Subject: Pool cleaning robot with trolley, 40,000 a year

Hello,

We supply pool equipment to dealers and to two large retail chains. The chains reopen our prices every year, so we need a mid-priced product whose cost can be held. We want a corded, tracked robot that cleans private pools, delivered with its control box and a wheeled trolley. We expect to sell 40,000 a year.

It has to clean the floor, walls and waterline of a 12 x 6 m pool, 2.5 m deep, within a two-hour cycle. The trolley stands 2 m behind the middle of a short side, and the robot must still reach the far corners. The cable must not wind itself up during a cycle. The pump should move 16 m³ of water an hour. The filter should stop dirt down to 100 microns and hold at least 3 litres.

Owners are not technicians. They should see when the filter is full without opening anything, and empty it standing up, without tools or turning the robot over. Clearing a twig from the pump may take one ordinary screwdriver.

The robot is lifted out by one person while still full of water; allow 150 N on whatever they hold. The trolley also carries the wet cable, for which allow 30 N. With everything parked on it, it has to fit a pump-house bay 500 mm wide, 700 mm deep and 1,100 mm high. Robot, trolley and control box together, without the cable, should stay under 12 kg.

Supply is 230 V mains, with a running draw of no more than 150 W. Nothing above 30 V DC may enter the water. Expect chlorinated or salt-treated water up to 35 °C, full sun, and winters in a shed.

Processes and suppliers are up to you. Please tell us plainly where a target is not met.

Kind regards,
Purchasing, pool equipment

**Design reasoning**

## What the pool asks for

- **Area:** floor 72 m² plus walls 36 × 2.5 = 90 m². A 0.28 m brush at 0.26 m/s covers 162 m² in 37 minutes without overlap. Two hours leave a factor of three for overlap and turns.
- **Reach:** √(14² + 3²) = 14.3 m to the far corner, plus 2.5 m down and 0.7 m from the control box to the ground, is 17.5 m. The cable is 18 m long, with 0.4 m of it inside the robot.
- **Pump:** 16 m³/h against 8 kPa is 36 W in the water.
- **Depth:** 2.5 m of water presses 25 kPa on anything dry inside.
- **Lifting:** 150 N at the grip, 75 N at each pivot.

## Where pump, filter and steering go

| Choice | Taken | Alternative | Why it loses |
|---|---|---|---|
| Steering | One gear motor, freewheel in one track | A gear motor for each track | Adds 0.41 kg of motor, a second shaft seal and a second driver |
| Pump | Upright in the middle of the basket | Beside the basket | The jet pushes with 4.4 kg/s × 1.7 m/s = 7.5 N; 90 mm off centre, three quarters of it would load one track |
| Filter access | Canister lifts out of the top | Tray underneath | The owner would turn over a robot that weighs up to 150 N |

The central pump costs 0.9 litre of basket. The single track motor costs freedom: every turn goes the same way round, and the robot cannot reverse in a straight line.

## Tracks driven from one side

The gear motor gives 1.5 N m at 110 rpm. Gears of 16, 28 and 28 teeth, module 2, bring that to 1.5 × 28/16 = 2.6 N m and 63 rpm at the rear axle. At the belt's 39.4 mm radius this is 67 N before gear losses. The robot should weigh about 5 N in water, so the rest is for brush drag and cable.

Each belt runs round three wheels with 20 grooves. It is moulded 0.9% short and stretched on, so it needs no tensioner. The axles are 10 mm stainless hexagon, which drives wheel and brush without keys. Track pull of about 130 N, 28 mm outside the bearing, bends the hexagon to 3,600/104 = 35 MPa at its corners.

Going forward, two acetal pawls on the rear axle drive the cable-side track. In reverse they slip, two holding pawls lock that track, and the other swings the robot round at some 40 degrees a second.

## Pump and basket

The 2,800 rpm motor gives 0.25 N m, or 73 W, for the 36 W needed. Between the 22 mm hub and the 62 mm blade circle the water rises at 1.7 m/s. The blades' 60 mm pitch would carry it at 2.8 m/s without slip.

Basket windows give about 860 cm² of 100 micron mesh, so water passes at 52 mm/s. Below its rim the basket holds 3.2 litres. A rubber flap over the inlet keeps dirt in when the pump stops, and two in the chassis floor drain the robot as it is lifted.

A foam ring round the basket's outlet closes two gaps: 1.3 to 1.6 mm under the window, and 0.6 mm round the grille. The window squeezes its 2 mm to 1.3 mm, or to 1.6 mm once the basket has sunk 0.3 mm onto its catches. Its inner edge lies on the grille's rim and lifts off with the canister, so nothing has to slide past it.

## Keeping the motors dry

Both motors and the board share one box. Its 2 mm gasket is squeezed to 1.6 mm, and water pressure on the lid helps to close it. The pump shaft passes two twin-lip seals with grease between them. The traction shaft has one, outside its bearing. A drier takes up vapour.

## Cable and supply

Running current is 4.4 A: 30 × 4.4/0.94 = 140 W from the mains. Two 1.5 mm² cores over 18 m drop 1.8 V, which leaves enough for 24 V motors. One-way turns would twist the cable, so a sealed swivel with slip rings sits in a float on it. Inside the robot, a clamp and a horn keep a pull off the plug. Leads between a lid and its box have loops, so they are plugged in with the lid held aside.

## Handle and trolley

The handle's hollow arms flood, and foam in their ends lightens the robot in water. The robot parks nose down at 30 degrees, which lifts its tail over the trolley's wheels. The coiled cable hangs behind and above it. A 30 N load 150 mm out on the hook pulls each screw with 30 × 150/17/2 = 132 N.

## Materials and processes at 40,000 a year

This volume pays for moulds, so most pieces are injection moulded with draft and even walls. Both handle arms use the same two mouldings, turned over.

| Pieces | Material | Process and what it asks |
|---|---|---|
| Chassis, gearbox case, cowling, arms, trolley mouldings, float halves | PP | Injection moulding; slides for side holes |
| Side frames, motor box and lid, cable clamp, impeller | PP-GF30 | Injection moulding; traction seats bored afterwards |
| Shell, lid, canister handle, button, grille, side plates | ASA | Injection moulding; stands sunlight |
| Window; basket | PC; ABS | Injection moulding; basket windows shut off slantwise, no slides |
| Gears, wheels, bushes, pawls, catches | Acetal | Injection moulding; runs wet |
| Tracks; brush mats | TPU; EPDM | Moulded |
| Control box; its band; pivot caps | PC-ABS V0; TPE | Injection moulding |
| Brush holders, grip | PP | Sawn from extrusion; constant section |
| Flaps, gasket; mesh; inlet and outlet seals; keypad foil | EPDM; polyester fabric; foam; PET | Die cut; flat blanks, two of the meshes then creased |
| Axles, output shaft | Stainless 316 | Sawn or turned |
| Torsion springs | Stainless 301 | Coiled |
| Post; trolley axle | Steel S235 | Bent and coated tube; cut rod |
| Motor bracket; heat spreader | Galvanised steel; aluminium | Stamped |
| Tyres, handle floats, float core | Foam | Foamed in shut moulds |
| Two boards | FR4 | Etched and placed |

Motors, seals, bearing, plugs, swivel, power supply and screws are bought.

## Building and servicing it

1. The output shaft goes into the motor box from outside and lines up the gear motor before its bracket is tightened. Board and drier follow, then the lid with the pump motor.
2. Cable, cowling, impeller and grille complete the block, which drops into the chassis.
3. Side frames and shell are screwed on. Axles pass through frames and brushes; gears, wheels and tracks follow from outside.
4. Handle, side plates and canister finish the robot.

For emptying, the yellow button frees the canister and raises its handle, and two catches release the basket. For a twig, one grille screw comes out. The impeller should then pull off by hand, but sits 0.08 mm tight on its shaft, so the force has to be tested.

## Check against the brief

| Target | Verdict |
|---|---|
| Floor, walls, waterline in two hours | To be tested, wall grip above all |
| Reach | Met, just: 18 m for 17.5 m and the 0.4 m inside the robot |
| Cable does not wind up | To be tested; relies on the swivel turning at 0.02 N m |
| 16 m³/h | To be tested. The 0.6 mm gap round the grille would let water reach the pump unfiltered, so the outlet's foam ring covers it: with the canister 0.6 mm to one side, 42.5 - 41.5 - 0.6 = 0.4 mm of foam still lies on the grille's rim. The gaps named in the next row still let some water past the mesh, so it may fall short if filtered water is meant. At traction peaks the slowed pump gets 3.0 A of its 3.5 A, and moves only about 16 × ∛(3.0/3.5) = 15.2 m³/h, a miss that stays open: the pump must draw less, or do you allow such dips? |
| 100 microns, 3 litres | 3.2 litres met. 100 microns not met: the mesh stops them and a foam ring closes the outlet, but a gap of 0.2 to 0.5 mm between the basket's rim and the lid can let fine dirt past. A soft seal must close it, and its shape has to be worked out: at the rear the lid has no face above the rim to press on one, and a strip round the lid's rib may grip the basket when the catches let go. It has to be tested for both, and the outlet's foam ring with the catches holding its squeeze. The slots round the button's hooks, the cable's slot in the chassis wall and the 0.8 mm gap round the pinion's stem also lead unfiltered water to the pump, and need seals |
| See and empty the filter; clear the pump | Partly met: clear window, no tools, one screw; but emptying it standing up is missed: on the trolley the button is only about 0.24 m up, so the owner stoops to it. A cradle high enough to cure this means lifting the full robot higher and finding the cable another place: is the stoop acceptable to you? |
| 150 N lift | To be tested. Grip 75 × 167/1,372 = 9.1 MPa, pivot stubs about 13 MPa, the side frames' 3 mm ears 75 × 19.5/51 = 29 MPa with the handle upright; welds and pins unproven. The canister handle, which an owner may also grab, has still to be worked out for 150 N |
| 30 N of cable | To be tested; 132 N per hook screw |
| Bay 500 x 700 x 1,100 mm | Met: about 450 x 580 x 945 mm, mains plug tucked in |
| Under 12 kg | Estimated at 10 kg; to be weighed |
| 150 W running, 30 V DC | 30 V not shown: that is the supply's nominal output, which must be set lower by its tolerance and ripple. 140 W in steady running, to be measured; with traction at its 2 A peak it would be 30 × 5.2/0.94 = 166 W, over the limit while that lasts. The controller therefore slows the pump until the supply gives no more than 150 × 0.94/30 = 4.7 A; whether the mains draw then stays within 150 W, and the robot still grips the wall, has to be tested |
| Water, sun, winter | To be tested; the trolley's coated steel is the likeliest to rust. PP, PC and PC-ABS pieces need UV-stabilised grades, and the 301 springs and flap washers a change to 316. The pump motor's 96 - 73 = 23 W of heat in its sealed box has to be worked out for 35 °C water |
| Mid price | Not costed; moulds and bought parts have to be priced, and how long those prices hold |

Three weak spots remain in the drive. At the gear motor's 3 N m peak, the edge of the pinion's flat bears 3 × 3,000/(3.57² × 11) = 64 MPa, about where acetal yields, so the current limit must hold the torque below that, or the flat must be longer. At the same peak the set screw on the motor shaft takes 3,000/1.5 = 2,000 N at its edge, and needs a reversing test. 
The holding pawls are 1.8 mm thick for the sake of a robot wedged in a turn, whose other track can push with 2 × 67 = 134 N at the motor's peak. They buckle at about 20 × 2,000 × 4.4/32² = 172 N each. Two of them, 23 mm from the axis, hold 2 × 172 × 23/39 = 203 N at the belt; at 1.1 mm they would hold only 46 N. The driving pawls, 1.6 mm thick, hold 203 × (1.6/1.8)³ = 143 N, barely above the 134 N that a stuck track can ask of them, and must be thicker. Each click over a ratchet tooth bends the holding pawls by 2.6 mm, to 3 × 2,000 × 1.8 × 2.6/(2 × 32²) = 14 MPa, which needs an endurance test.

The changes named here are not in the model: it still has the low cradle, for instance, and lacks the soft seal at the basket's rim.

design.py (build123d, millimetres) builds the pieces and their assembly, and ends with product, the parts list, where each made piece names the folder of its shop programs. Part 1 of 4:

FILE: design.py
"""Tracked pool cleaner with two motors, parked on its caddy with cable and control box."""
import math
from functools import cache

from build123d import *


CUT, KEEP = Mode.SUBTRACT, Mode.INTERSECT
WALL = 2.5
BIG_PILOT, BIG_CLEAR, SMALL_PILOT, SMALL_CLEAR = 3.3, 4.6, 2.3, 3.3  # for thread-forming screws 4.2 and 2.9
PIN_D, PIN_TIGHT, PIN_LOOSE, HINGE_PINS = 3, 2.92, 3.3, {"Handle": (28, 0), "Button": (70, 5), "Catch": (41, 5)}  # length and head

# The robot's frame: x across, y to the rear, z up from the two lower axles; the impeller stands on its z axis.
# Pieces on its sides are drawn with x along the robot, y up and z outward from its middle plane.
PARK_TILT, PARK_Y, PARK_Z = 30, -14, 69  # its slope on the caddy, and where the front axle lies

# Running gear
AXLE_Y, TOP_WHEEL_Z = 150, 127
WHEEL_CENTRES = [(-AXLE_Y, 0), (AXLE_Y, 0), (0, TOP_WHEEL_Z)]
WHEEL_R, WHEEL_TEETH, WHEEL_GROOVE, WHEEL_FLANGE, WHEEL_IN, WHEEL_W, WHEEL_WEB, WHEEL_HUB, WHEEL_SPOKES = 37.6, 20, 3.2, 41, 165.5, 24.5, 13, 21, 5
TRACK_R, TRACK_BELT, TRACK_TOOTH, TRACK_TEETH, TRACK_IN, TRACK_OUT, TRACK_TIGHT = 46, 3.6, 2.6, 76, 152, 187.7, 1.4
RATCHET_TIP, RATCHET_ROOT, PAWL_LONG, PAWL_Z, PAWL_SLEEVE, DRIVE_PAWL, HOLDING_PAWL = 30.8, 32.8, 32, (13, 22), 12.5, 1.6, 1.8
HEX, HEX_BORE, JOURNAL_D, JOURNAL_IN, JOURNAL_OUT = 10, 10.15, 17, 140.5, 153.5
AXLE_END, AXLE_PLAY, AXLE_ROUND, AXLE_CONE = WHEEL_IN + WHEEL_HUB, 0.4, 9.9, 3
BRUSH_HALF, BRUSH_CORE_R, BRUSH_R, BRUSH_BLADES, BRUSH_SEGMENTS = 140, 29, 46.5, 8, 11
FRAME_SEAT, FRAME_IN, FRAME_OUT, FRAME_REACH = 134, 146, 149, 41
FRAME_SCREWS = [(s * y, z) for s in (-1, 1) for y, z in ((50, 105), (95, 66))]
FRAME_DOWELS = [(-28, -12), (28, -12)]
PLATE_RIM, PLATE_FACE, PLATE_SEAT = 190.5, 199, 186
PLATE_CLIPS = [(-48, 58, 1), (48, 58, 1), (0, -8, -1)]  # place, and the way that each faces along y

# Side gearbox
MODULE, THINNING, GEAR_W, PINION_TEETH, IDLER_TEETH, AXLE_TEETH = 2, 0.15, 8, 16, 28, 28
PINION_AT, CASE_OUT = (52, 5), 164.5
CASE_SCREWS = [(25, 7), (118, -24), (126, 35)]

# Chassis
TUB_FLOOR, TUB_RIM, TUB_HALF, TUB_FRONT, TUB_REAR, TUB_DRAFT = -33, 165, 123.5, -138, 116.5, 0.8
SLOT_HALF, SLOT_FRONT, SLOT_REAR, THROAT_X, THROAT_Z = 110, -85, -61, (-62, 70), 58.9
DRAIN_X, DRAIN_Y, DRAIN_PEGS, DRAIN_ROOT, FLAP_T, FLAP_HOLE = 45, 20, [(-18, -17), (18, -17)], -10, 1.5, 3.6
SHELL_SCREWS = [(s * x, y) for s in (-1, 1) for x, y in ((85, -147), (45, 136))]

# Shell and lid
CABLE_D, CABLE_Y, SLEEVE_AT, SLEEVE_HOLE = 10, -38, (-141, -43), 14
CROWN_TOP, CROWN_R, SKIRT_Z, LEDGE_Z, SHELL_WALL = 210, 750, 80, 168, 3
# the nose stays 5 mm behind the front brush and the tracks, which meet a wall first
SHELL_PLAN = [(0, -193, 400), (60, -187.5, 1.5), (66, -189, 3), (104, -182, 30), (147, -157, 24), (150, -118, 80), (164, -54, 14), (161, -31, 8), (144, -19, 8), (144, 156, 26), (96, 175, 60), (0, 181, 400)]
SIDE_NOTCH = [(-131, 70), (-128, 118, 14), (-110, 148, 14), (-58, 152, 20), (-28, 175, 6), (-15, 176, 2), (-13, 118, 6), (58, 116, 10), (62, 70)]
LID_PLAN = [(0, -177, 400), (117, -157, 8), (128, -105, 100), (126, -10, 150), (118, 58, 60), (118, 114, 16), (0, 119, 400)]
WELL_PLAN = [(119.5, -112, 14), (119.5, 18, 10), (111, 40, 10), (111, 109.5, 16)]
LATCH_SLOT = (-2.2, 2.2, -130.5, -117, 0.5)  # about each hook of the button: sides, front, rear, corner
WINDOW_PLAN = [(0, -95, 400), (101, -84, 6), (101, -20, 150), (86, 58, 60), (85, 93, 30), (0, 101, 300)]
MOAT_PLAN = [(0, -124.5, 400), (140, -110.5), (140, 101.2), (89, 101.2, 2), (89, 58, 60), (104, -20, 150), (104, -87, 8), (0, -98, 400)]
BAIL_PLAN = [(0, -123.7, 400), (126.6, -111, 4), (128, -100, 60), (126, -10, 150), (118, 58, 60), (118, 110), (90, 110), (90, 58, 60), (105, -20, 150), (105, -88, 9), (0, -99, 400)]
DECK_Z, LID_TOP, REBATE, PANE, WINDOW_RIB_X = LEDGE_Z + WALL, 3.2, 1.6, 2.4, 70
BAIL_Z, BAIL_AT, BAIL_LUGS, BAIL_SWING = 174, (70, 185), (94.9, 113.1), 57
BUTTON_HALF, BUTTON_FRONT, BUTTON_REAR, BUTTON_AT, BUTTON_SWING, BUTTON_SPRING_X = 31, -150, -127, (-131.8, 183.5), 10, 15
FINGER_X, FINGER_HALF, FINGER_TIP = 23.5, 3, -100
CATCH_X, CATCH_Y, CATCH_Z, CATCH_SWING = 110.5, -5, 146, 12
SPRING_WIRE, SPRING_R, SPRING_TURNS, SPRING_PITCH, SPRING_LEG, SPRING_PRELOAD = 0.8, 2.3, 5, 1, 14, 45
SPRING_BACK = SPRING_R + SPRING_WIRE / 2  # from the pin's axis to the faces that the legs press on

# Filter basket
BASKET_HALF, BASKET_FLOOR, BASKET_RIM, BASKET_WALL, BASKET_DRAFT, BASKET_SILL, BASKET_HEAD = 106, 62, 167.7, 2, 3, 69, 154
CHIMNEY_FOOT, CHIMNEY_TOP, CHIMNEY_DRAFT, CHIMNEY_HEAD, OUTLET_R = 55, 192, 4, 172, 43.2
BASKET_CORNER, CHIMNEY_CORNER, BAR_PITCH, BAR_W, RIB_ROOT = 12, 3, 42.4, 5.6, 3.4
RISER_Z, FLAP_PEGS, FLAP_ROOT, MESH, INLET_SEAL_T = 100, [(-57, -79), (-57, -67)], -49, 0.3, 5
OUTLET_SEAL_T, OUTLET_GAP = 2, 1.3  # the seal, and the gap under the window's funnel that it is squeezed into

# Motor block
BLOCK_PLAN, BLOCK_FLOOR, BLOCK_RIM, BLOCK_WALL, GASKET_T, GASKET_GAP = (-96, 88, -44, 76, 14), -19, 34, 3, 2, 1.6
BLOCK_LID = BLOCK_RIM + GASKET_GAP + BLOCK_WALL
BLOCK_SCREWS = [*((x, y) for x in (-96.5, 88.5) for y in (-44.5, 76.5)), *((x, y) for x in (-36, 28) for y in (-50.5, 82.5)), (-102.5, 16), (94.5, 16)]
BLOCK_FEET = [(x, y) for x in (-75, 30) for y in (-28, 60)]
GEAR_MOTOR_X, BRACKET_T, BRACKET_SCREWS = 46, 1.5, [(63, 39), (63, 65)]
BEARING_X, BEARING, SEAL_X, TRACTION_SEAL, PUMP_SEAL, SEAL_W, SEAT_TIGHT = 89, (15, 24, 5), 94.5, (12, 26), (8, 22), 7, 0.08  # bore, outside, width
SHAFT_COLLAR, SHAFT_D, SHAFT_TIP_D, SHAFT_CONE_X, SHAFT_FLAT_X, SHAFT_END, SET_SCREW_X = 50, 17, 10, 101.5, 104, 116, 58
BOARD_AT, BOARD_SIZE, BOARD_HOLES = (-28, -6, -8), (104, 56), [(x, y) for x in (-47, 47) for y in (-23, 23)]
PUMP_FACE, PUMP_D, PUMP_LONG, PUMP_SCREWS, PUMP_SEAL_Z = 119, 54, 88, [(-20, 0), (20, 0)], 126
SUPPLY_HEADER, PUMP_HEADER, TRACTION_HEADER = (-38, -8), (36, -12), (-30, 20)
SOCKET_AT, DRIER_AT, DRIER_D, DRIER_LONG = (-53.5, -28), (58, -12), 20, 51
LOOP_Y, LOOP_R, LEAD_Z, CLAMP_Y, CLAMP_GAP, CLAMP_T, CLAMP_HOLES = 46, 30, 49.5, 26, 8.4, 3.5, [(-10, 0), (10, 0)]
CABLE_PEG = (SOCKET_AT[0] - LOOP_R, LOOP_Y)
COWL_FOOT, COWL_MOUTH, COWL_TOP, COWL_R, COWL_VANES, COWL_SCREW_R, GRILLE_SCREW = 134, 150, 190, 32, 12, 23, (0, 38.5)
IMPELLER_Z, IMPELLER_R, IMPELLER_BLADES, IMPELLER_PITCH, IMPELLER_SWEEP = 158, 31, 3, 60, 84

# Carrying handle: x along the arm from its pivot, z outward from the robot's middle plane
PIVOT_Z, ARM_TILT, ARM_SWING, ARM_SPLIT, ARM_IN, ARM_OUT = 206, -1.5, 95, 172, 159, 196
ARM_STOP_R, ARM_LUG = (15, 18.4), 44  # radii of the stops; degrees of each lug
GRIP_REACH, GRIP_D, GRIP_HALF, SPIGOT, TONGUE = 184, 30, 70, 40, 1.5
ARM_CLIP, ARM_CLIP_Y, PIVOT_CAP_D, PIVOT_CAP_T = (82, 94), -42.6, 14.4, 3
GRIP_PIN_D, GRIP_PIN_LONG, GRIP_PIN_Z = 4, 26, 50
EYE_PLAN = [(22, -7, 7), (90, -20, 120), (142, -15, 16), (142, 15, 16), (90, 20, 120), (22, 7, 7)]

# Caddy, in the product's frame
CADDY_WALL, CADDY_AXLE_Y, CADDY_AXLE_D, TYRE_R, RIM_R, CADDY_WHEEL_IN, CADDY_WHEEL_W, CADDY_WEB, TYRE_GROOVES = 3, 350, 10, 88, 69, 168, 34, 15, 40
FOOT_SIDE = [(-87, -20), (-85, 52, 40), (-38, 94, 60), (35, 92, 120), (104, 56, 40), (116, -20)]
FOOT_EDGE = [(100, 0, 0), (207.5, 0, 0.15), (210.6, 0.9, 0.35), (212.8, 3, 0.55), (214.6, 8, 0.8), (216, 16, 0.9)]  # the cheek's rounded edge: x, drop, share of the wall
UNDERSIDE = [(-130, -40), (-130, 0), (105, 0, 30), (140, 20, 40), (330, 26, 80), (450, 80), (450, -40)]
POST_W, POST_WALL, POST_FOOT, POST_TOP, POST_Y, POST_KINK, POST_LEAN, POST_BEND_R, POST_BOLTS = 25, 1.2, 50, 634, 388, 215, 10, 250, (584, 618)
LEG_ROWS = [(637, 53, 369, 40, 30), (735, 55, 243, 40, 30), (750, 56, 233, 35, 18), (770, 56, 228, 32, 11), (820, 54, 223, 31, 11), (862, 51, 220, 31, 11), (884, 48, 224, 36, 11), (903, 44.5, 244, 45, 20), (914, 42, 258, 46, 52), (926, 39, 275, 46, 44), (938, 35, 288, 32, 30), (946, 31, 294, 18, 18)]  # z, x, y, depth, inner flange
HOOK_Y, HOOK_Z, HOOK_HALF, HOOK_BACK, HOOK_REST_Z, HOOK_SCREWS = 262, 722, 36, 4.3, 695, [(-21, 712), (21, 712)]
HOOK_LATTICE = (89, 97, 105)
FLOAT_AT, FLOAT_R, FLOAT_HALF, FLOAT_SCREW, FLOAT_PAD = (-180, 182, 563), 34, 50, (31, 13), (27, 14)
SWIVEL_D, SWIVEL_HALF, SWIVEL_NECK, SWIVEL_TAIL, SWIVEL_SEAT = 26, 24, 13, 44, 10  # the cable swivel inside the float
CORD_D = 6.4

# Control box: z square to the shelf, y down its slope
BOX_TILT = math.degrees(math.atan2(LEG_ROWS[1][0] - LEG_ROWS[0][0], LEG_ROWS[0][2] - LEG_ROWS[1][2]))
BOX_Y, BOX_Z, BOX_HALF, BOX_LONG, BOX_ARCH_R = 315, 707, 86, 92, 490
BOX_BASE, BOX_BAND, BOX_TOP, BOX_WELL_Z, KEYPAD_Z, KEY_BOARD_Z, BAND_SQUEEZE = 56, 66, 84, 56, 83, 71.6, 0.8
BOX_SCREWS = [(x, y) for x in (-64, 64) for y in (-70, 70)]
BOX_FEET = [(x, y) for x in (-32, 32) for y in (-25, 50)]
BOX_SOCKET, BOX_GLAND, BOX_SCOOP_Z = (50, 27), (-5, 27), 40
SUPPLY_AT, SUPPLY_HOLES = (0, -28, 11), [(x, y) for x in (-47.6, 47.6) for y in (-22.2, 22.2)]
SPREADER_T, SPREADER_HOLE, SPREADER_PLAN = 1.5, 7, [(54, -75, 3), (54, -60, 4), (70, -60, 3), (70, 60, 3), (54, 60, 4), (54, 75, 3)]
KEY_BOARD_SIZE, KEY_BOARD_HOLES = (112, 50), [(x, y) for x in (-51, 0, 51) for y in (-20, 20)]
FEED_HEADER, OUTLET_HEADER = (-30, -18), (-20, 18)
KEYS, LAMPS = [(x, 7) for x in (-34, 0, 34)], [(x, -8) for x in (-34, -12, 12, 34)]


# ---------------------------------------------------------------- sketches and features
def lean(draft, height):
    return abs(height) * math.tan(math.radians(draft))


def polar(r, angle, at=(0, 0)):
    return at[0] + r * math.cos(math.radians(angle)), at[1] + r * math.sin(math.radians(angle))


def both(half):
    """A plan that is symmetric about x = 0, from its right half, front to rear."""
    return [*half, *((-x, *rest) for x, *rest in reversed(half) if x)]


def rect(x0, x1, y0, y1, r=0):
    return [(x0, y0, r), (x1, y0, r), (x1, y1, r), (x0, y1, r)]


def ring(points, inset=0, z=0):
    """The outline through corners (x, y, radius), drawn in by inset. z is a height, or a function of x and y."""
    p = [Vector(q[0], q[1]) for q in points]
    turn = math.copysign(1, sum(a.cross(b).Z for a, b in zip(p, p[1:] + p[:1])))
    ways = [(b - a).normalized() for a, b in zip(p, p[1:] + p[:1])]
    inward = [Vector(-w.Y, w.X) * turn for w in ways]
    p = [c + (inward[k - 1] + inward[k]) * (inset / (1 + inward[k - 1].dot(inward[k]))) for k, c in enumerate(p)]
    lift = lambda v: Vector(v.X, v.Y, z(v.X, v.Y) if callable(z) else z)
    bends = [math.atan2(ways[k - 1].cross(w).Z, ways[k - 1].dot(w)) for k, w in enumerate(ways)]
    legs = [max(q[2] - inset * math.copysign(1, b * turn), 0.3) * math.tan(abs(b) / 2) if len(q) > 2 and q[2] else 0 for q, b in zip(points, bends)]
    fits = [min(1, 0.96 * (p[k] - p[k - 1]).length / max(legs[k - 1] + legs[k], 1e-9)) for k in range(len(p))]
    legs = [leg * min(fits[k], fits[(k + 1) % len(p)]) for k, leg in enumerate(legs)]
    edges = []
    for k, c in enumerate(p):
        after = (k + 1) % len(p)
        a, b, end = c - ways[k - 1] * legs[k], c + ways[k] * legs[k], p[after] - ways[k] * legs[after]
        if legs[k]:
            middle = c + (ways[k] - ways[k - 1]).normalized() * (legs[k] * math.tan(abs(bends[k]) / 4))
            edges.append(Edge.make_three_point_arc(lift(a), lift(middle), lift(b)))
        edges.append(Edge.make_spline([lift(b), lift((b + end) / 2), lift(end)]) if callable(z) else Edge.make_line(lift(b), lift(end)))
    return Wire(edges)


def plan(points, inset=0, z=0):
    return Face(ring(points, inset, z))


class Stack(BasePartObject):
    """A loft through levels (corners, inset, z)."""

    def __init__(self, *levels, on=Plane.XY, mode=Mode.ADD):
        super().__init__(Solid.make_loft([on * ring(*level) for level in levels], ruled=True), mode=mode)


class Prism(BasePartObject):
    """An outline extruded from z0 to z1, where the draft has drawn it in."""

    def __init__(self, points, z0, z1, draft=1, inset=0, on=Plane.XY, mode=Mode.ADD):
        foot, top = ring(points, inset, z0), ring(points, inset + lean(draft, z1 - z0), z1)
        super().__init__(on * (Solid.make_loft([foot, top], ruled=True) if draft else Solid.extrude(Face(foot), (0, 0, z1 - z0))), mode=mode)


class Spun(BasePartObject):
    """A section through corners (r, z, radius), revolved about z."""

    def __init__(self, points, angle=360, on=Plane.XY, mode=Mode.ADD):
        super().__init__(on * Solid.revolve(Plane.XZ * plan(points), angle, Axis.Z), mode=mode)


class Peg(Spun):
    """A boss, pin or cored hole of diameter d at z0 that tapers toward z1."""

    def __init__(self, d, z0, z1, draft=1, on=Plane.XY, mode=Mode.ADD):
        super().__init__([(0, z0), (d / 2, z0), (d / 2 - lean(draft, z1 - z0), z1), (0, z1)], on=on, mode=mode)


class Pilot(Peg):
    """The cored hole of a thread-forming screw, from its mouth z0."""

    def __init__(self, d, z0, z1):
        super().__init__(d + 0.8 * lean(0.55, z1 - z0), z0, z1, 0.55, mode=CUT)


class Bore(Stack):
    """A cored hole that opens out both ways from its waist, where the two core pins meet."""

    def __init__(self, points, waist, z0, z1):
        super().__init__(*((points, -lean(0.55, z - waist), z) for z in (z0, waist, z1)), mode=CUT)


def crown(x, y, under=0):
    """The height of the ball that tops shell, lid and window, or of one that lies so far under it."""
    return CROWN_TOP - CROWN_R + math.sqrt((CROWN_R - under) ** 2 - x * x - y * y)


@cache
def dome(under=0):
    return Pos(0, 0, CROWN_TOP - CROWN_R) * Rot(0, 90, 0) * Solid.make_sphere(CROWN_R - under)


def polygon(sides, across):
    return [polar(across / 2 / math.cos(math.pi / sides), 360 * (k + 0.5) / sides) for k in range(sides)]


def arc_plan(inner, outer, span):
    """A piece of a ring, span degrees long, with its middle on +x."""
    half, far = span / 2, 1 / math.cos(math.radians(span / 2))
    return [polar(inner, -half), polar(outer, -half), (outer * far, 0, outer), polar(outer, half), polar(inner, half), (inner * far, 0, inner)]


def d_plan(d, flat):
    """A bore of diameter d with a flat that lies so far from the axis, toward +x."""
    side = math.sqrt(d * d / 4 - flat * flat)
    return Face(Wire([Edge.make_three_point_arc((flat, side), (-d / 2, 0), (flat, -side)), Edge.make_line((flat, -side), (flat, side))]))


def facing(origin, way, x=None):
    return Location(Plane(origin=origin, x_dir=x, z_dir=way))


def down(x, y, z):
    """The place of a screw whose head looks down."""
    return Pos(x, y, z) * Rot(180, 0, 0)


ALONG_Y = Plane(origin=(0, 0, 0), x_dir=(1, 0, 0), z_dir=(0, -1, 0))  # x across, y up, z toward the front
ROBOT = Pos(0, PARK_Y, PARK_Z) * Rot(PARK_TILT, 0, 0) * Pos(0, AXLE_Y, 0)
RUN_SLOPE = math.degrees(math.atan2(TOP_WHEEL_Z, AXLE_Y))
TRIANGLE = [(y, z, 0.01) for y, z in WHEEL_CENTRES]


# ---------------------------------------------------------------- body
def shell_plan(nose, tail):
    return both([(x, y + (nose if y < -150 else -tail if y > 100 else 0), r) for x, y, r in SHELL_PLAN])


@cache
def shell_form(inset=0):
    """The shell's outer body with its recesses, or the body that lies inset within it."""
    shoulder = lambda drop: lambda x, y: crown(x, y) - drop - 0.5 * inset
    with BuildPart() as form:
        Stack((shell_plan(0, 0), inset, SKIRT_Z - inset), (shell_plan(0, 0), inset + 0.6, 96 - 0.3 * inset), (shell_plan(0, 0), inset + 3.5, 101 - 0.3 * inset),
              (shell_plan(-0.8, 14), inset + 5.5, shoulder(30)), (shell_plan(-2.2, 22), inset + 7.5, shoulder(15)), (shell_plan(-6, 27), inset + 12, shoulder(5)),
              (shell_plan(-15, 25), inset + 23, shoulder(-3)), (shell_plan(-15, 25), inset + 23.5, 230))
        add(dome(inset), mode=KEEP)
        Prism(both(LID_PLAN), LEDGE_Z - inset, 230, -1, -0.6 - inset, mode=CUT)  # recess for the lid
        with Locations(*(p for p in SHELL_SCREWS if p[1] > 0)):
            Peg(10 + 2 * inset, LEDGE_Z - inset, 230, -1, mode=CUT)  # wells of the rear screws
    return form.part


SLEEVE_Z = crown(*SLEEVE_AT) + 3
SLEEVE_SLOT = [polar(reach, 120, polar(side * CABLE_D / 2, 30)) for side, reach in ((-1, 0), (1, 0), (1, 26), (-1, 26))]


@cache
def make_shell():
    with BuildPart() as shell:
        add(shell_form())
        with Locations(SLEEVE_AT):
            Peg(23, SLEEVE_Z - 23, SLEEVE_Z, 1)  # seat of the cable sleeve
        add(shell_form(SHELL_WALL), mode=CUT)
        for side in (1, -1):
            Prism(SIDE_NOTCH, side * 132, side * 180, 0, on=Plane.YZ, mode=CUT)  # clears track, guide and side frame
        Prism(both(WELL_PLAN), LEDGE_Z - 4, LEDGE_Z + 1, 0, mode=CUT)
        with Locations((1 - BUTTON_HALF, 0), (BUTTON_HALF - 1, 0)):  # the ledge shuts the pump's suction side, and lets only the button's hooks through
            Prism(rect(*LATCH_SLOT), LEDGE_Z - 4, LEDGE_Z + 1, 0, mode=CUT)
        with Locations(*SHELL_SCREWS):
            Peg(BIG_CLEAR, LEDGE_Z - 4, LEDGE_Z + 1, 0, mode=CUT)
        with Locations(SLEEVE_AT):
            Peg(17.6, SLEEVE_Z - 24, SLEEVE_Z - SHELL_WALL, 1, mode=CUT)
            Peg(SLEEVE_HOLE, SLEEVE_Z + 1, SLEEVE_Z - 4, 0, mode=CUT)
            Prism(SLEEVE_SLOT, LEDGE_Z, SLEEVE_Z + 1, -0.6, mode=CUT)  # the cable is laid in through this, with its plugs on
        Prism(rect(0.2 - TUB_HALF, WALL - TUB_HALF, CABLE_Y - 5.5, CABLE_Y + 5.5), LEDGE_Z - 2, 142, 0.6)  # tongue that shuts the cable's slot in the chassis
        with Locations((-15, 127), (15, 127)):  # air vents
            Peg(4, 190, 205, 0, mode=CUT)
    return shell.part


def tub_side(z):
    return TUB_HALF - lean(TUB_DRAFT, TUB_RIM - z)


THROAT_PLAN = rect(*THROAT_X, SLOT_FRONT + 2, SLOT_REAR - 2, 5)


def inlet_levels(inset):
    mouth, throat = rect(-SLOT_HALF, SLOT_HALF, SLOT_FRONT, SLOT_REAR, 6), THROAT_PLAN
    grown = lambda points: [(x + math.copysign(0.5 * inset, x - 20), y, r) for x, y, r in points]
    return (mouth, -inset - 0.1, TUB_FLOOR - 5), (grown(mouth), -inset + 0.3, TUB_FLOOR + 10), (grown(throat), -inset - 0.3, THROAT_Z - 12), (throat, -inset, THROAT_Z)


@cache
def tub_form(inset=0):
    """The chassis as a solid: narrow between the brushes, wide round the basket, with the inlet rising through it."""
    level = lambda z, front, rear, draw=0, lift=0: (rect(-tub_side(z), tub_side(z), front, rear, 12), inset + draw, z + lift * inset)
    with BuildPart() as form:
        Stack(level(TUB_FLOOR, -99, 99, 5, 1), level(TUB_FLOOR + 5, -99, 99, 0, 0.6), level(26, -101, 101, 0, 0.5), level(54, TUB_FRONT + 2, TUB_REAR - 1.7, 0, 0.5), level(TUB_RIM, TUB_FRONT, TUB_REAR, 0, 1))
        Stack(*inlet_levels(inset), mode=CUT)
    return form.part


CABLE_SLOT = [(CABLE_Y - 5.4, 111, 5), (CABLE_Y + 5.4, 111, 5), (CABLE_Y + 6, TUB_RIM + 1), (CABLE_Y - 6, TUB_RIM + 1)]


def tub_holes(side):
    """Diameter and place of the holes in a side wall."""
    return [*((5.2, p) for p in FRAME_DOWELS), *([(JOURNAL_D + 1, PINION_AT)] if side > 0 else [])]


@cache
def make_chassis():
    with BuildPart() as tub:
        add(tub_form())
        for x, y in SHELL_SCREWS:  # ears with bosses, ribbed to the wall
            wall = TUB_FRONT + 2 if y < 0 else TUB_REAR - 2
            tip = y + math.copysign(7, y)
            Prism([(x - 13, wall), (x + 13, wall), (x + 8, tip, 5), (x - 8, tip, 5)], TUB_RIM, TUB_RIM - 3)
            Prism(rect(x - 1, x + 1, *sorted((wall, y))), TUB_RIM - 2, TUB_RIM - 12)
        with Locations(*SHELL_SCREWS):
            Peg(9, TUB_RIM - 2, TUB_RIM - 15)
            Pilot(BIG_PILOT, TUB_RIM + 1, TUB_RIM - 12.5)
        add(tub_form(WALL), mode=CUT)
        Prism(THROAT_PLAN, THROAT_Z - 2, THROAT_Z, 0, -1)  # land for the basket's inlet seal
        Prism(THROAT_PLAN, THROAT_Z - 3, THROAT_Z + 1, 0, 1.8, mode=CUT)
        with Locations((-DRAIN_X, DRAIN_Y), (DRAIN_X, DRAIN_Y)):  # drain windows, and the pegs of their flaps
            Prism(rect(-25, 25, -7, 7, 4), TUB_FLOOR - 1, TUB_FLOOR + 4, 0, mode=CUT)
            with Locations(*DRAIN_PEGS):
                Spun([(0, TUB_FLOOR + 1), (2, TUB_FLOOR + 1), (2, TUB_FLOOR - 3), (1.3, TUB_FLOOR - 4), (0, TUB_FLOOR - 4)])
        with Locations(*BLOCK_FEET):
            Peg(BIG_CLEAR, TUB_FLOOR - 1, TUB_FLOOR + 4, 0, mode=CUT)
        for side in (1, -1):
            for y, z in FRAME_SCREWS:  # bosses for the side frames, whose screws are driven from outside
                with Locations((0, y, z)):
                    Peg(9.6, side * (tub_side(z) - 1), side * FRAME_SEAT, on=Plane.YZ)
                    Peg(BIG_PILOT + 0.1, side * (FRAME_SEAT + 1), side * (FRAME_SEAT - 11.5), 0.55, on=Plane.YZ, mode=CUT)
            for d, (y, z) in tub_holes(side):
                with Locations((0, y, z)):
                    Peg(d, side * 116, side * 130, 0, on=Plane.YZ, mode=CUT)
        Prism(CABLE_SLOT, -116, -130, 0, on=Plane.YZ, mode=CUT)
    return tub.part


DRAIN_FLAP = rect(-31, 31, -23, 12, 4)


def make_drain_flap():
    with BuildPart() as flap:
        extrude(plan(DRAIN_FLAP), FLAP_T)
        with Locations(*DRAIN_PEGS):
            Hole(FLAP_HOLE / 2)
    return flap.part


# ---------------------------------------------------------------- track assemblies
def third_corner(a, b, from_a, from_b):
    base = math.dist(a, b)
    turn = math.degrees(math.atan2(b[1] - a[1], b[0] - a[0]) + math.acos((from_a**2 + base**2 - from_b**2) / (2 * from_a * base)))
    return polar(from_a, turn, a)


IDLER_AT = third_corner(PINION_AT, WHEEL_CENTRES[1], MODULE * (PINION_TEETH + IDLER_TEETH) / 2, MODULE * (IDLER_TEETH + AXLE_TEETH) / 2)
GEARS = [(PINION_AT, PINION_TEETH), (IDLER_AT, IDLER_TEETH), (WHEEL_CENTRES[1], AXLE_TEETH)]
GUIDES = [Pos(side * AXLE_Y * 0.48, TOP_WHEEL_Z * 0.52) * Rot(0, 0, -side * RUN_SLOPE) for side in (-1, 1)]
PIVOT_END = ARM_SPLIT + WALL + 0.3
CLIPS = [Pos(x, y) * Rot(0, 0, 90 - 90 * way) for x, y, way in PLATE_CLIPS]
CLIP_HALF, CLIP_FACE, CLIP_BITE, CLIP_WINDOW = 3.5, 0.8, 0.7, 2
PAWL_KEY, PAWL_KEY_TOP = 1.5, 156


def stub_section(shoulder, tip):
    """The section of a stub axle of 9.9 on a collar, before it is hollowed and gets the pilot for its screw."""
    return [(10, FRAME_OUT - 1), (9.7, shoulder), (AXLE_ROUND / 2, shoulder), (AXLE_ROUND / 2 - 0.15, tip - 0.6), (AXLE_ROUND / 2 - 0.7, tip), (0, tip), (0, FRAME_OUT - 1)]


def side_frame(side):
    """side 1 carries the gearbox; on the other, x runs toward the front."""
    with BuildPart() as frame:
        Prism(TRIANGLE, FRAME_OUT - 1, 161, 1, -31)  # stiffening wall inside the track
        Prism(TRIANGLE, FRAME_OUT - 2, 162, -1, -28.5, mode=CUT)
        if side > 0:
            Prism(rect(108, 200, -50, 100), FRAME_IN, 170, -2, mode=CUT)
        Prism(TRIANGLE, FRAME_IN, FRAME_OUT, 1, -FRAME_REACH)
        Prism(rect(-17, 17, 150, PIVOT_Z), FRAME_IN, FRAME_OUT)  # ear of the carrying handle
        with Locations((0, PIVOT_Z)):
            Peg(42, FRAME_IN, FRAME_OUT)
            with PolarLocations(0, 2, 90 + side * (ARM_TILT + ARM_SWING / 2)):  # stops for the two lugs on the arm
                Prism(arc_plan(*ARM_STOP_R, 180 - ARM_SWING - ARM_LUG), FRAME_OUT - 1, ARM_IN - 1, 0.6)
        with Locations(*GUIDES):  # track guides
            Prism(rect(-14, 14, 35, TRACK_R + 4.4, 2), FRAME_IN, FRAME_OUT)
            Prism(rect(-12, 12, TRACK_R + 1.2, TRACK_R + 4.2, 1), FRAME_OUT - 1, 178, 0.6)
        for at, shoulder, tip in (((0, PIVOT_Z), ARM_IN - 0.4, PIVOT_END), (WHEEL_CENTRES[2], WHEEL_IN - 0.3, AXLE_END + AXLE_PLAY)):
            with Locations(at):
                Spun(stub_section(shoulder, tip))
                Peg(14.6, FRAME_IN - 1, shoulder - WALL, mode=CUT)
                Pilot(BIG_PILOT, tip + 1, shoulder - WALL - 1)
        with Locations(*WHEEL_CENTRES[:2], *([PINION_AT] if side > 0 else [])):  # plain bearings
            Peg(JOURNAL_D + 6, FRAME_OUT - 1, JOURNAL_OUT - 0.5)
            Peg(JOURNAL_D + 0.4, FRAME_IN - 1, JOURNAL_OUT, 0, mode=CUT)
        with Locations(*CLIPS):  # towers for the side plate, each with a slot and a tooth that is ramped both ways
            under, nose = PLATE_SEAT - WALL, CLIP_FACE - CLIP_BITE
            Peg(17, FRAME_OUT - 1, PLATE_SEAT)
            Peg(12, FRAME_IN - 1, under, mode=CUT)
            Prism(rect(-CLIP_HALF - 0.2, CLIP_HALF + 0.2, -2, CLIP_FACE + 0.1), under - 1, PLATE_SEAT + 1, 0, mode=CUT)
            Prism([(1.5, under), (CLIP_FACE + 0.1, under), (nose, under + 0.8), (nose, under + 1.25), (CLIP_FACE + 0.1, PLATE_SEAT), (1.5, PLATE_SEAT)], 0.2 - CLIP_WINDOW, CLIP_WINDOW - 0.2, 0, on=Plane.YZ)
        with Locations(*FRAME_SCREWS):  # cups that sit on the chassis' bosses
            Peg(14, FRAME_IN + 1, FRAME_SEAT)
            Peg(9.2, FRAME_OUT + 1, FRAME_SEAT + WALL, mode=CUT)
            Peg(BIG_CLEAR, FRAME_SEAT - 1, FRAME_OUT, 0, mode=CUT)
        for y, z in FRAME_DOWELS:
            with Locations((y, z)):
                Peg(10, FRAME_IN + 1, tub_side(z) + 0.05)
                Peg(5, tub_side(z) + 1, tub_side(z) - WALL, 3)
                Peg(5.2, FRAME_OUT + 1, tub_side(z) + 2, mode=CUT)
        if side < 0:
            with Locations(WHEEL_CENTRES[2]), PolarLocations(0, 2, 90):  # keys of the holding pawl
                Prism(rect(9, PAWL_SLEEVE + 1, -PAWL_KEY, PAWL_KEY), FRAME_OUT - 1, PAWL_KEY_TOP)
        if side > 0:
            with Locations(IDLER_AT):
                Spun([(0, FRAME_OUT - 1), (7, FRAME_OUT - 1), (6.9, JOURNAL_OUT - 0.3), (5, JOURNAL_OUT - 0.3), (4.9, CASE_OUT - 0.6), (4.4, CASE_OUT), (0, CASE_OUT)])
                Peg(5.6, FRAME_IN - 1, CASE_OUT - WALL, mode=CUT)
            with Locations(*CASE_SCREWS):
                Peg(7, FRAME_IN + 1, FRAME_IN - 6)
                Peg(SMALL_PILOT, FRAME_OUT + 1, FRAME_IN - 7, 0, mode=CUT)
    return frame.part


def make_gearbox_side_frame():
    return side_frame(1)


def make_cable_side_frame():
    return side_frame(-1)


def plate_plan(reach, bay):
    """The side plate's outline: reach beyond the triangle of the wheels, with a bay round each."""
    gap, points = math.degrees(math.acos(reach / bay)) + 6, []
    for centre, before, after in zip(WHEEL_CENTRES, (90 + RUN_SLOPE, 270, 90 - RUN_SLOPE), (270, 450 - RUN_SLOPE, 90 + RUN_SLOPE)):
        start, sweep = before - gap, 360 - (after - before) - 2 * gap
        tip = reach / math.cos(math.radians(gap))
        points += [(*polar(tip, start, centre), 1.5), *((*polar(bay / math.cos(math.radians(sweep / 6)), start - sweep * k / 6, centre), bay) for k in (1, 3, 5)), (*polar(tip, start - sweep, centre), 1.5)]
    return points


@cache
def plate_form(inset=0):
    with BuildPart() as form:
        Stack((plate_plan(39, 43), inset, PLATE_RIM - 3 - inset), (plate_plan(38.8, 43.2), inset, PLATE_RIM + 1 - 0.6 * inset), (plate_plan(25, 52), 0.3 * inset, PLATE_FACE - inset))
    return form.part


@cache
def side_plate(side):
    with BuildPart() as plate:
        add(plate_form())
        add(plate_form(WALL), mode=CUT)
        Prism(rect(-200, 200, -100, 200), PLATE_RIM - 2, PLATE_RIM - 9, 0, mode=CUT)
        with Locations(*CLIPS):  # three springy legs snap into the frame's towers; a pull of 35 N takes the plate off
            Prism(rect(-CLIP_HALF, CLIP_HALF, -CLIP_FACE - 0.15, CLIP_FACE + 0.15), PLATE_FACE - 1, PLATE_SEAT - 5.5, 0.55)
            Prism(rect(-CLIP_WINDOW, CLIP_WINDOW, -2, 2), PLATE_SEAT - WALL, PLATE_SEAT + 0.3, 0, mode=CUT)
            with PolarLocations(6, 2):
                Prism(rect(-0.9, 0.9, -3, 3), PLATE_FACE - 1, PLATE_SEAT, 0.6)
        with Locations(GUIDES[side > 0]):
            Prism(rect(-32, 32, 13, 21, 3.5), PLATE_FACE + 0.1, PLATE_FACE - 0.9, 40, mode=CUT)  # groove along the rear slope
    return plate.part


def make_gearbox_side_plate():
    return side_plate(1)


def make_cable_side_plate():
    return side_plate(-1)


def wheel_plan():
    corners = [(WHEEL_R - WHEEL_GROOVE, -2.9), (WHEEL_R, -1.9), (WHEEL_R, 1.9), (WHEEL_R - WHEEL_GROOVE, 2.9)]
    return [polar(r, 360 * (k + 0.5) / WHEEL_TEETH + math.degrees(across / r)) for k in range(WHEEL_TEETH) for r, across in corners]


def ratchet_plan():
    """Inner saw teeth, one under each tooth of the rim; their faces are hooked by half a degree."""
    return [polar(r, 360 * k / WHEEL_TEETH + 5 + hook) for k in range(WHEEL_TEETH) for r, hook in ((RATCHET_TIP, 0.5), (RATCHET_ROOT, 0), (RATCHET_ROOT, 5))]


def hex_lead_in(mouth):
    """The chamfer of a hexagon bore that opens toward -z."""
    return [(0, mouth), (6.2, mouth), (4.6, mouth + 2), (0, mouth + 2)]


def track_wheel(loose):
    """Grooved rim, outer flange and five spokes; z = 0 is its inner face."""
    with BuildPart() as wheel:
        Prism(wheel_plan(), WHEEL_W - 2, 0, 0.55)
        Spun([(0, WHEEL_W - 2), (WHEEL_FLANGE, WHEEL_W - 2), (WHEEL_FLANGE - 0.1, WHEEL_W, 1), (0, WHEEL_W)])
        Peg(64.4, WHEEL_W + 1, WHEEL_WEB + WALL, 2, mode=CUT)
        if loose:
            Prism(ratchet_plan(), 0, WHEEL_WEB, 0.55, mode=CUT)
        else:
            Peg(64, -1, WHEEL_WEB, 1, mode=CUT)
        Spun([(0, 0), (7.9, 0), (8.2, WHEEL_WEB + 1), (8, WHEEL_HUB), (0, WHEEL_HUB)])
        with PolarLocations(0, WHEEL_SPOKES):
            Prism(rect(7, 33, -1.3, 1.3), WHEEL_WEB + 1, WHEEL_HUB - 0.5)
        with PolarLocations(0, WHEEL_SPOKES, 180 / WHEEL_SPOKES):
            Prism([(13, -3, 2), (27.5, -12.2, 3), (30.5, 0, 25), (27.5, 12.2, 3), (13, 3, 2)], WHEEL_WEB - 1, WHEEL_WEB + 4, 0, mode=CUT)
        if loose:
            for end in (-1, WHEEL_W):
                Peg(AXLE_ROUND + 0.25, WHEEL_WEB + 1, end, -0.55, mode=CUT)
        else:
            Bore(polygon(6, HEX_BORE), WHEEL_WEB + 1, -1, WHEEL_W)
            Spun(hex_lead_in(0), mode=CUT)
    return wheel.part


def make_drive_wheel():
    return track_wheel(False)


def make_idler_wheel():
    return track_wheel(True)


# On a wheel the belt bends about its middle, at R 39.4, where 20 grooves have a pitch of 12.38. The three straight runs are
# 56 such pitches long, so the loop has 76. It is moulded with one pitch all round and 0.9% short, and pulls with 30 N.
RUN = math.hypot(AXLE_Y, TOP_WHEEL_Z)
MOULDED_R = WHEEL_R + TRACK_BELT / 2 - TRACK_TIGHT  # of the belt's middle, before it is stretched on
LOW_WRAP, TOP_WRAP = (math.radians(a) * MOULDED_R for a in (180 - RUN_SLOPE, 2 * RUN_SLOPE))
TRACK_LENGTH = 2 * (AXLE_Y + RUN + LOW_WRAP) + TOP_WRAP
TRACK_PITCH = TRACK_LENGTH / TRACK_TEETH
TREAD_R = TRACK_R - TRACK_TIGHT


def on_track(s, out):
    """The point at length s along the middle of the belt, from the centre of its bottom run, and so far outside it."""
    s = (s + TRACK_LENGTH / 2) % TRACK_LENGTH - TRACK_LENGTH / 2
    along, r = abs(s), MOULDED_R + out
    if along < AXLE_Y:
        x, y = along, -r
    elif along < AXLE_Y + LOW_WRAP:
        x, y = polar(r, math.degrees((along - AXLE_Y) / MOULDED_R) - 90, WHEEL_CENTRES[1])
    elif along < AXLE_Y + LOW_WRAP + RUN:
        x, y = polar(along - AXLE_Y - LOW_WRAP, 180 - RUN_SLOPE, polar(r, 90 - RUN_SLOPE, WHEEL_CENTRES[1]))
    else:
        x, y = polar(r, 90 - math.degrees((TRACK_LENGTH / 2 - along) / MOULDED_R), WHEEL_CENTRES[2])
    return Vector(math.copysign(x, s), y)


def toothed_loop(land, top, root, tip):
    edges = []
    for k in range(TRACK_TEETH):
        s = k * TRACK_PITCH
        corners = [on_track(s - root, land), on_track(s - tip, top), on_track(s + tip, top), on_track(s + root, land)]
        middle, end = on_track(s + TRACK_PITCH / 2, land), on_track(s + TRACK_PITCH - root, land)
        bowed = (middle - (corners[3] + end) / 2).length > 0.02
        edges += [*map(Edge.make_line, corners, corners[1:]), Edge.make_three_point_arc(corners[3], middle, end) if bowed else Edge.make_line(corners[3], end)]
    return Wire(edges)


def make_track():
    """An endless belt with drive teeth inside and tread ribs outside, drawn unstretched: it runs TRACK_TIGHT further out."""
    # moulded in the triangle that it runs in
    half = TRACK_BELT / 2
    with BuildPart() as track:
        extrude(Face(toothed_loop(half, TREAD_R - MOULDED_R, 2.6, 1.6), [toothed_loop(-half, -half - TRACK_TOOTH, 3.4, 2.4)]), TRACK_OUT - TRACK_IN, dir=(0, 0, 1))
    return track.part


def make_axle():
    """Hexagon bar along z, tapped M5 in both ends. At -z it is turned round for the loose wheel, and a cone leads up to the hexagon."""
    far, r = AXLE_END + AXLE_PLAY, AXLE_ROUND / 2
    with BuildPart() as axle:
        Prism(polygon(6, HEX), -far, AXLE_END, 0)
        Spun([(0, -far), (r - 0.5, -far), (r, 0.5 - far), (r, 0.3 - WHEEL_IN), (6, 0.3 - WHEEL_IN + AXLE_CONE), (6, AXLE_END - 1.5), (4.5, AXLE_END), (0, AXLE_END)], mode=KEEP)
        for end, way in ((-far, 1), (AXLE_END, -1)):
            Spun([(0, end), (2.5, end), (2.5, end + 12 * way), (2.1, end + 12 * way), (2.1, end + 16 * way), (0, end + 17.3 * way)], mode=CUT)
    return axle.part


def hub_section(collar):
    """Journal, thrust collar and spacer of what sits on an axle inside the side frame; z = 0 is the collar's face."""
    r = JOURNAL_D / 2
    return [(0, JOURNAL_IN - JOURNAL_OUT), (r - 0.7, JOURNAL_IN - JOURNAL_OUT), (r - 0.12, JOURNAL_IN - JOURNAL_OUT + 0.7), (r, 0), (collar, 0), (collar - 0.05, WALL), (8.2, WALL), (8, WHEEL_IN - JOURNAL_OUT - 0.3), (0, WHEEL_IN - JOURNAL_OUT - 0.3)]


def make_axle_bush():
    with BuildPart() as bush:
        Spun(hub_section(11))
        Bore(polygon(6, HEX_BORE), 0, -15, 15)
        Spun(hex_lead_in(JOURNAL_IN - JOURNAL_OUT), mode=CUT)
    return bush.part


# Steering. Forward, the dog's pawls drive the cable-side track, and the robot runs straight. In reverse they slip,
# and the holding pawl locks that track: the other one swings the robot about it, 42 degrees a second, for as long as the
# controller likes. Every turn goes the same way round, so that the turns add up and any heading is reached; the swivel in the
# float keeps them out of the cable.
PAWL_TIP = polar(RATCHET_ROOT - 0.2, 46)  # in the root of a ratchet tooth
PAWL_ROOT = PAWL_TIP[0] - PAWL_LONG


def pawl_sleeve(foot, waist, top, thick):
    """A sleeve with two springy struts that point clockwise; z = 0 is the end of the axle's journal."""
    (x, y), (low, high), r = PAWL_TIP, PAWL_Z, PAWL_SLEEVE
    with BuildPart() as sleeve:
        Spun([(r - WALL + lean(0.6, waist - foot), foot), (r - 0.2, foot), (r, low), (r - 0.15, top), (r - WALL + lean(0.6, top - waist), top), (r - WALL, waist)])
        with PolarLocations(0, 2):
            Prism([(0.3 - r, 0), (0.3 - r, y, 3), (x, y), (x - thick - 0.4, y - thick), (PAWL_ROOT, y - thick, 0.5), (3.4, r - 1.5), (-0.2, r - 1.5), (2.6 - r, y - 2.8), (2.6 - r, 3)], low, high, 0.55)
    return sleeve.part


def make_steering_dog():
    """The driving half of the freewheel in the rear wheel on the cable side."""
    with BuildPart() as dog:
        add(make_axle_bush())
        Spun(rect(8, PAWL_SLEEVE - 1, 0, WALL))
        add(pawl_sleeve(0, 1, PAWL_Z[1] + 0.5, DRIVE_PAWL))
    return dog.part


def make_holding_pawl():
    """Keyed on the stub of the top wheel on the cable side, which it lets turn forward only."""
    foot = FRAME_OUT - JOURNAL_OUT
    with BuildPart() as pawl:
        add(pawl_sleeve(foot, PAWL_Z[0], WHEEL_IN + WHEEL_WEB - JOURNAL_OUT - 0.5, HOLDING_PAWL))
        Prism(rect(-PAWL_KEY - 0.1, PAWL_KEY + 0.1, -15, 15), foot - 1, PAWL_KEY_TOP - JOURNAL_OUT + 0.4, mode=CUT)
    return pawl.part


def gear_plan(teeth):
    """Involute teeth of 20 degrees, the first on +x."""
    r = MODULE * teeth / 2
    base, root, tip = r * math.cos(math.radians(20)), r - 1.25 * MODULE, r + MODULE
    involute = lambda rho: math.tan(a := math.acos(min(base / rho, 1))) - a
    half = lambda rho: math.degrees((math.pi * MODULE / 2 - THINNING) / (2 * r) + involute(r) - involute(rho))
    flank, edges = (max(base, root + 0.3), r, tip), []
    for k in range(teeth):
        at = lambda rho, side, k=k: polar(rho, 360 * k / teeth + side * (half(rho) + 8 / r * (rho == root)))
        edges += [Edge.make_line(at(root, -1), at(flank[0], -1)), Edge.make_three_point_arc(*(at(rho, -1) for rho in flank)), Edge.make_line(at(tip, -1), at(tip, 1)),
                  Edge.make_three_point_arc(*(at(rho, 1) for rho in flank[::-1])), Edge.make_line(at(flank[0], 1), at(root, 1)), Edge.make_line(at(root, 1), at(root, -1, k + 1))]
    return Face(Wire(edges))


def gear_recess(teeth, z0, z1):
    rim = MODULE * teeth / 2 - 1.25 * MODULE - 2.3
    return [(8.2, z0), (rim, z0), (rim - 0.2, z1), (8.35, z1)]


def make_axle_gear():
    with BuildPart() as gear:
        extrude(gear_plan(AXLE_TEETH), GEAR_W)
        Spun(gear_recess(AXLE_TEETH, GEAR_W, 3), mode=CUT)
        Spun(hub_section(11))
        Bore(polygon(6, HEX_BORE), 0, -15, 15)
        Spun(hex_lead_in(JOURNAL_IN - JOURNAL_OUT), mode=CUT)
    return gear.part


def make_idler_gear():
    with BuildPart() as gear:
        extrude(gear_plan(IDLER_TEETH), GEAR_W)
        Spun(gear_recess(IDLER_TEETH, GEAR_W, GEAR_W - WALL), mode=CUT)
        Spun(gear_recess(IDLER_TEETH, 0, WALL), mode=CUT)
        Hole(5.15)
    return gear.part


def make_pinion():
    """Its hollow stem reaches through frame and chassis to the flat of the output shaft."""
    end, r = SHAFT_FLAT_X - JOURNAL_OUT + 0.3, JOURNAL_D / 2
    with BuildPart() as pinion:
        extrude(gear_plan(PINION_TEETH), GEAR_W)
        Spun([(0, 1), (r, 1), (r, 0), (r - 0.45, end + 0.7), (r - 1.1, end), (0, end)])
        Spun([(0, GEAR_W), (11.2, GEAR_W), (11.1, WALL), (6.5, WALL), (5.9, 2), (5.5, end + 12.5), (0, end + 12.5)], mode=CUT)
        extrude(Pos(0, 0, end) * d_plan(10.3, 3.65), 13, dir=(0, 0, 1), taper=0.55, mode=CUT)
    return pinion.part


@cache
def case_form(inset=0):
    with BuildPart() as form:
        for at, teeth in GEARS:
            with Locations(at):
                Peg(MODULE * (teeth + 2) + 6.4 - 2 * inset, FRAME_OUT - inset, CASE_OUT - inset)
    return form.part


def make_gearbox_case():
    with BuildPart() as case:
        add(case_form())
        with Locations(*CASE_SCREWS):
            Peg(18, FRAME_OUT, FRAME_OUT + WALL)
            Peg(SMALL_CLEAR, FRAME_IN, FRAME_OUT + 4, 0, mode=CUT)
        add(case_form(2), mode=CUT)
        for at, d in ((IDLER_AT, 10.2), (WHEEL_CENTRES[1], JOURNAL_D)):
            with Locations(at):
                Peg(d, FRAME_OUT, CASE_OUT + 1, 0, mode=CUT)
    return case.part


# ---------------------------------------------------------------- brushes
BRUSH_SKIN, BRUSH_TIGHT, SEAM_GAP = 2.4, 0.6, 0.8
BRUSH_SEAM = [(22, -12.5), (39.8, -10.6, 3), (39.8, 10.6, 3), (22, 12.5)]  # the raised band in which the mat's edges meet
BRUSH_TAB = both([(2.5, 2), (2.5, -4.2), (5.5, -4.2, 0.5), (5.5, -7, 0.5)])


def holder_plan():
    """A tube on three spokes round a hexagon bore; its ridge on +x lies under the mat's seam and drives it."""
    with BuildSketch() as section:
        for inset, mode in ((0, Mode.ADD), (1.6, CUT)):
            Circle(BRUSH_CORE_R - inset, mode=mode)
            add(plan(BRUSH_SEAM, BRUSH_SKIN - BRUSH_TIGHT + inset), mode=mode)
        Circle(7.6)
        for angle, reach in ((0, BRUSH_SEAM[1][0] - BRUSH_SKIN + BRUSH_TIGHT), (120, BRUSH_CORE_R), (240, BRUSH_CORE_R)):
            with Locations(Rot(0, 0, angle)):
                add(plan(rect(1, reach - 1, -0.8, 0.8)))
        add(plan(polygon(6, HEX_BORE)), mode=CUT)
    return section.sketch.face()


def make_brush_holder():
    with BuildPart() as holder:
        extrude(holder_plan(), BRUSH_HALF, both=True)
    return holder.part


def mat_bore(z0, z1):
    with BuildPart() as bore:
        Peg(2 * (BRUSH_CORE_R - BRUSH_TIGHT), z0, z1, 0)
        Prism(BRUSH_SEAM, z0, z1, 0, BRUSH_SKIN)
    return bore.part


def make_brush_mat():
    """An open band with slit blades. It is wrapped round its holder, and the tabs of one edge are buttoned into the other."""
    # moulded curled, as it lies on its holder, and with notches for slots
    step, (seam, _, _) = 2 * BRUSH_HALF / BRUSH_SEGMENTS, BRUSH_SEAM[1]
    blade = [(BRUSH_CORE_R + 1, -1.3), (BRUSH_R, -0.7), (BRUSH_R, 0.7), (BRUSH_CORE_R + 1, 1.3)]
    across, tabs = Plane(origin=(0, 0, 0), x_dir=(0, 0, -1), z_dir=(1, 0, 0)), [(0, 0, (k + 0.5) * step - BRUSH_HALF) for k in range(BRUSH_SEGMENTS)]
    with BuildPart() as gap:
        Prism(rect(seam - 5, seam + 1, -SEAM_GAP, SEAM_GAP), -BRUSH_HALF, BRUSH_HALF, 0)
        with Locations(*tabs):
            Prism([(x, min(y, 0), *r) for x, y, *r in BRUSH_TAB], seam - 5, seam + 1, 0, -SEAM_GAP, on=across)
            Prism(BRUSH_TAB, seam - 5, seam + 1, 0, on=across, mode=CUT)
    with BuildPart() as mat:
        with Locations(*(Rot(0, 0, 360 * k / BRUSH_BLADES) for k in range(1, BRUSH_BLADES))):
            Prism(blade, -BRUSH_HALF, BRUSH_HALF, 0)
        with Locations(*((0, 0, k * step - BRUSH_HALF) for k in range(1, BRUSH_SEGMENTS))):
            Spun([(BRUSH_CORE_R + 4, -1.8), (BRUSH_R + 1, -2.1), (BRUSH_R + 1, 2.1), (BRUSH_CORE_R + 4, 1.8)], mode=CUT)
        Peg(2 * (BRUSH_CORE_R - BRUSH_TIGHT + BRUSH_SKIN), -BRUSH_HALF, BRUSH_HALF, 0)
        Prism(BRUSH_SEAM, -BRUSH_HALF, BRUSH_HALF, 0)
        add([mat_bore(-BRUSH_HALF, BRUSH_HALF), gap.part], mode=CUT)
    return mat.part

# ---------------------------------------------------------------- carrying handle
def arm_plan(rear=0):
    half = [(-25, 19, 24), (50, 34, 200), (150, 38, 150), (215 - rear, 30, 36)]
    return [*((s, -t, r) for s, t, r in half), *reversed(half)]


def float_plan(front, rear, high):
    return rect(front, rear, -high, high, 0.9 * min(high, (rear - front) / 2))


@cache
def arm_form(side, inset=0):
    """Half of an arm; side 1 is the outer one, -1 the inner one with the float. Left and right arm are the same, turned over."""
    split = ARM_SPLIT - side * inset
    with BuildPart() as form:
        if side > 0:
            Stack((arm_plan(), inset, split), (arm_plan(2), inset + 0.7, 183), (arm_plan(9), inset + 2.6, 191 - 0.4 * inset), (arm_plan(20), 0.4 * inset + 6, ARM_OUT - inset))
            Stack((EYE_PLAN, -inset, split - 1), (EYE_PLAN, -inset - 0.8, 184), (EYE_PLAN, -inset - 2.6, 192 - 0.4 * inset), (EYE_PLAN, -0.3 * inset - 6, ARM_OUT + 0.5 - inset), mode=CUT)
            Peg(13 + 2 * inset, ARM_SPLIT + WALL - inset - 0.5 * bool(inset), ARM_OUT + 1, -1, mode=CUT)  # well of the pivot screw
        else:
            Stack((arm_plan(), inset, split), (arm_plan(), inset + 0.8, 164 + 0.4 * inset), (arm_plan(), 0.5 * inset + 4, ARM_IN + inset))
            Stack((float_plan(126, 211, 33), inset, 167), (float_plan(138, 210.5, 32.3), inset, 140), (float_plan(149, 210, 30.5), inset, 105), (float_plan(158, 209, 26), inset, 80 + 0.3 * inset), (float_plan(165, 203, 19), 0.6 * inset, GRIP_HALF + inset))
            Stack((EYE_PLAN, -inset, split + 1), (EYE_PLAN, -inset - 0.8, 165), (EYE_PLAN, -inset - 3, 157), (EYE_PLAN, -inset - 5, 100), mode=CUT)
            with Locations((GRIP_REACH, 0)):
                Peg(GRIP_D - 2 * WALL - 0.1 - 2 * inset, GRIP_HALF + 5, GRIP_HALF - SPIGOT + inset, 0.6)  # spigot in the grip
    return form.part


def clip_jaw(side):
    """Half of the clip that holds the floating cable on the near arm."""
    level, seat, lip = lambda out: ARM_SPLIT + side * out, ARM_CLIP_Y + CABLE_D / 2, ARM_CLIP_Y - 6.4
    with BuildPart() as jaw:
        Prism(rect(*ARM_CLIP, lip, -33), level(CABLE_D / 2), level(CABLE_D / 2 + 2))
        Prism(rect(*ARM_CLIP, seat, -33), level(CABLE_D / 2), level(0))
        Prism(rect(*ARM_CLIP, lip, lip + 2), level(CABLE_D / 2), level(CABLE_D / 2 - 0.9), 20)
    return jaw.part


def make_outer_arm():
    with BuildPart() as arm:
        add([arm_form(1), clip_jaw(1)])
        add(arm_form(1, WALL), mode=CUT)
        with BuildPart(mode=CUT):  # rebate for the tongue of the inner half
            Prism(arm_plan(), ARM_SPLIT, ARM_SPLIT + TONGUE + 0.1, 2, WALL / 2)
            Prism(arm_plan(), ARM_SPLIT - 1, ARM_SPLIT + 3, 0, 2 * WALL, mode=CUT)
        Peg(AXLE_ROUND + 0.4, ARM_SPLIT - 1, ARM_OUT, 0, mode=CUT)
        Peg(PIVOT_CAP_D, ARM_OUT - PIVOT_CAP_T, ARM_OUT + 1, 0, mode=CUT)
    return arm.part


def make_pivot_cap():
    """A soft plug, 0.4 over size, that shuts the well of the pivot screw flush; z = 0 is its face."""
    r = PIVOT_CAP_D / 2 + 0.2
    with BuildPart() as cap:
        Spun([(0, 0), (r, 0), (r, 0.6 - PIVOT_CAP_T), (r - 0.5, -PIVOT_CAP_T), (r - 1.8, -PIVOT_CAP_T), (r - 2, -1.6), (0, -1.6)])
    return cap.part


def make_inner_arm():
    with BuildPart() as arm:
        add([arm_form(-1), clip_jaw(-1)])
        add(arm_form(-1, WALL), mode=CUT)
        with BuildPart():  # tongue that locates the halves for the ultrasonic weld
            Prism(arm_plan(), ARM_SPLIT, ARM_SPLIT + TONGUE, 2, WALL / 2 + 0.1)
            Prism(arm_plan(), ARM_SPLIT - 1, ARM_SPLIT + 3, 0, WALL, mode=CUT)
        Peg(16.4, ARM_IN + 1, ARM_SPLIT)  # pivot bearing
        Peg(AXLE_ROUND + 0.4, ARM_IN - 1, ARM_SPLIT + 1, 0, mode=CUT)
        with PolarLocations(0, 2):  # stop lugs
            Prism(arc_plan(*ARM_STOP_R, ARM_LUG), ARM_IN + 1, FRAME_OUT + 1, 0.6)
        with Locations((35, -20), (35, 20)):  # the arm floods through these
            Peg(6, ARM_IN - 1, ARM_IN + 3, 0, mode=CUT)
        with Locations((GRIP_REACH + 19.5, 0)):  # and its air leaves here
            Peg(4, GRIP_HALF - 1, GRIP_HALF + 12, 0, mode=CUT)
        with Locations((GRIP_REACH, 0, GRIP_PIN_Z)):
            Peg(GRIP_PIN_D - 0.08, -GRIP_D / 2, GRIP_D / 2, 0, on=ALONG_Y, mode=CUT)
    return arm.part


def make_handle_float():
    """Closed-cell foam, squeezed into the end of each flooded arm: the robot then weighs 0.5 kg in water, and rights itself."""
    with BuildPart() as foam:
        Stack((float_plan(169, 199, 15), 0, GRIP_HALF + WALL - 0.4), (float_plan(158, 209, 26), WALL - 0.4, 81), (float_plan(157, 207.5, 25.5), 0, ARM_SPLIT),
              (float_plan(158, 202, 24), 0, 186), (float_plan(160, 185, 14), 0, ARM_OUT - WALL + 0.4))
    return foam.part


def make_grip():
    """A cross pin from below through each spigot keeps it from turning, and ties the two arms together."""
    with BuildPart() as grip:
        Cylinder(GRIP_D / 2, 2 * GRIP_HALF)
        Hole(GRIP_D / 2 - WALL)
        with Locations((0, 0, -GRIP_PIN_Z), (0, 0, GRIP_PIN_Z)):
            Peg(GRIP_PIN_D - 0.1, 0, GRIP_D, 0, on=ALONG_Y, mode=CUT)
    return grip.part


# ---------------------------------------------------------------- canister
def basket_half(z):
    return BASKET_HALF - lean(BASKET_DRAFT, BASKET_RIM - z)
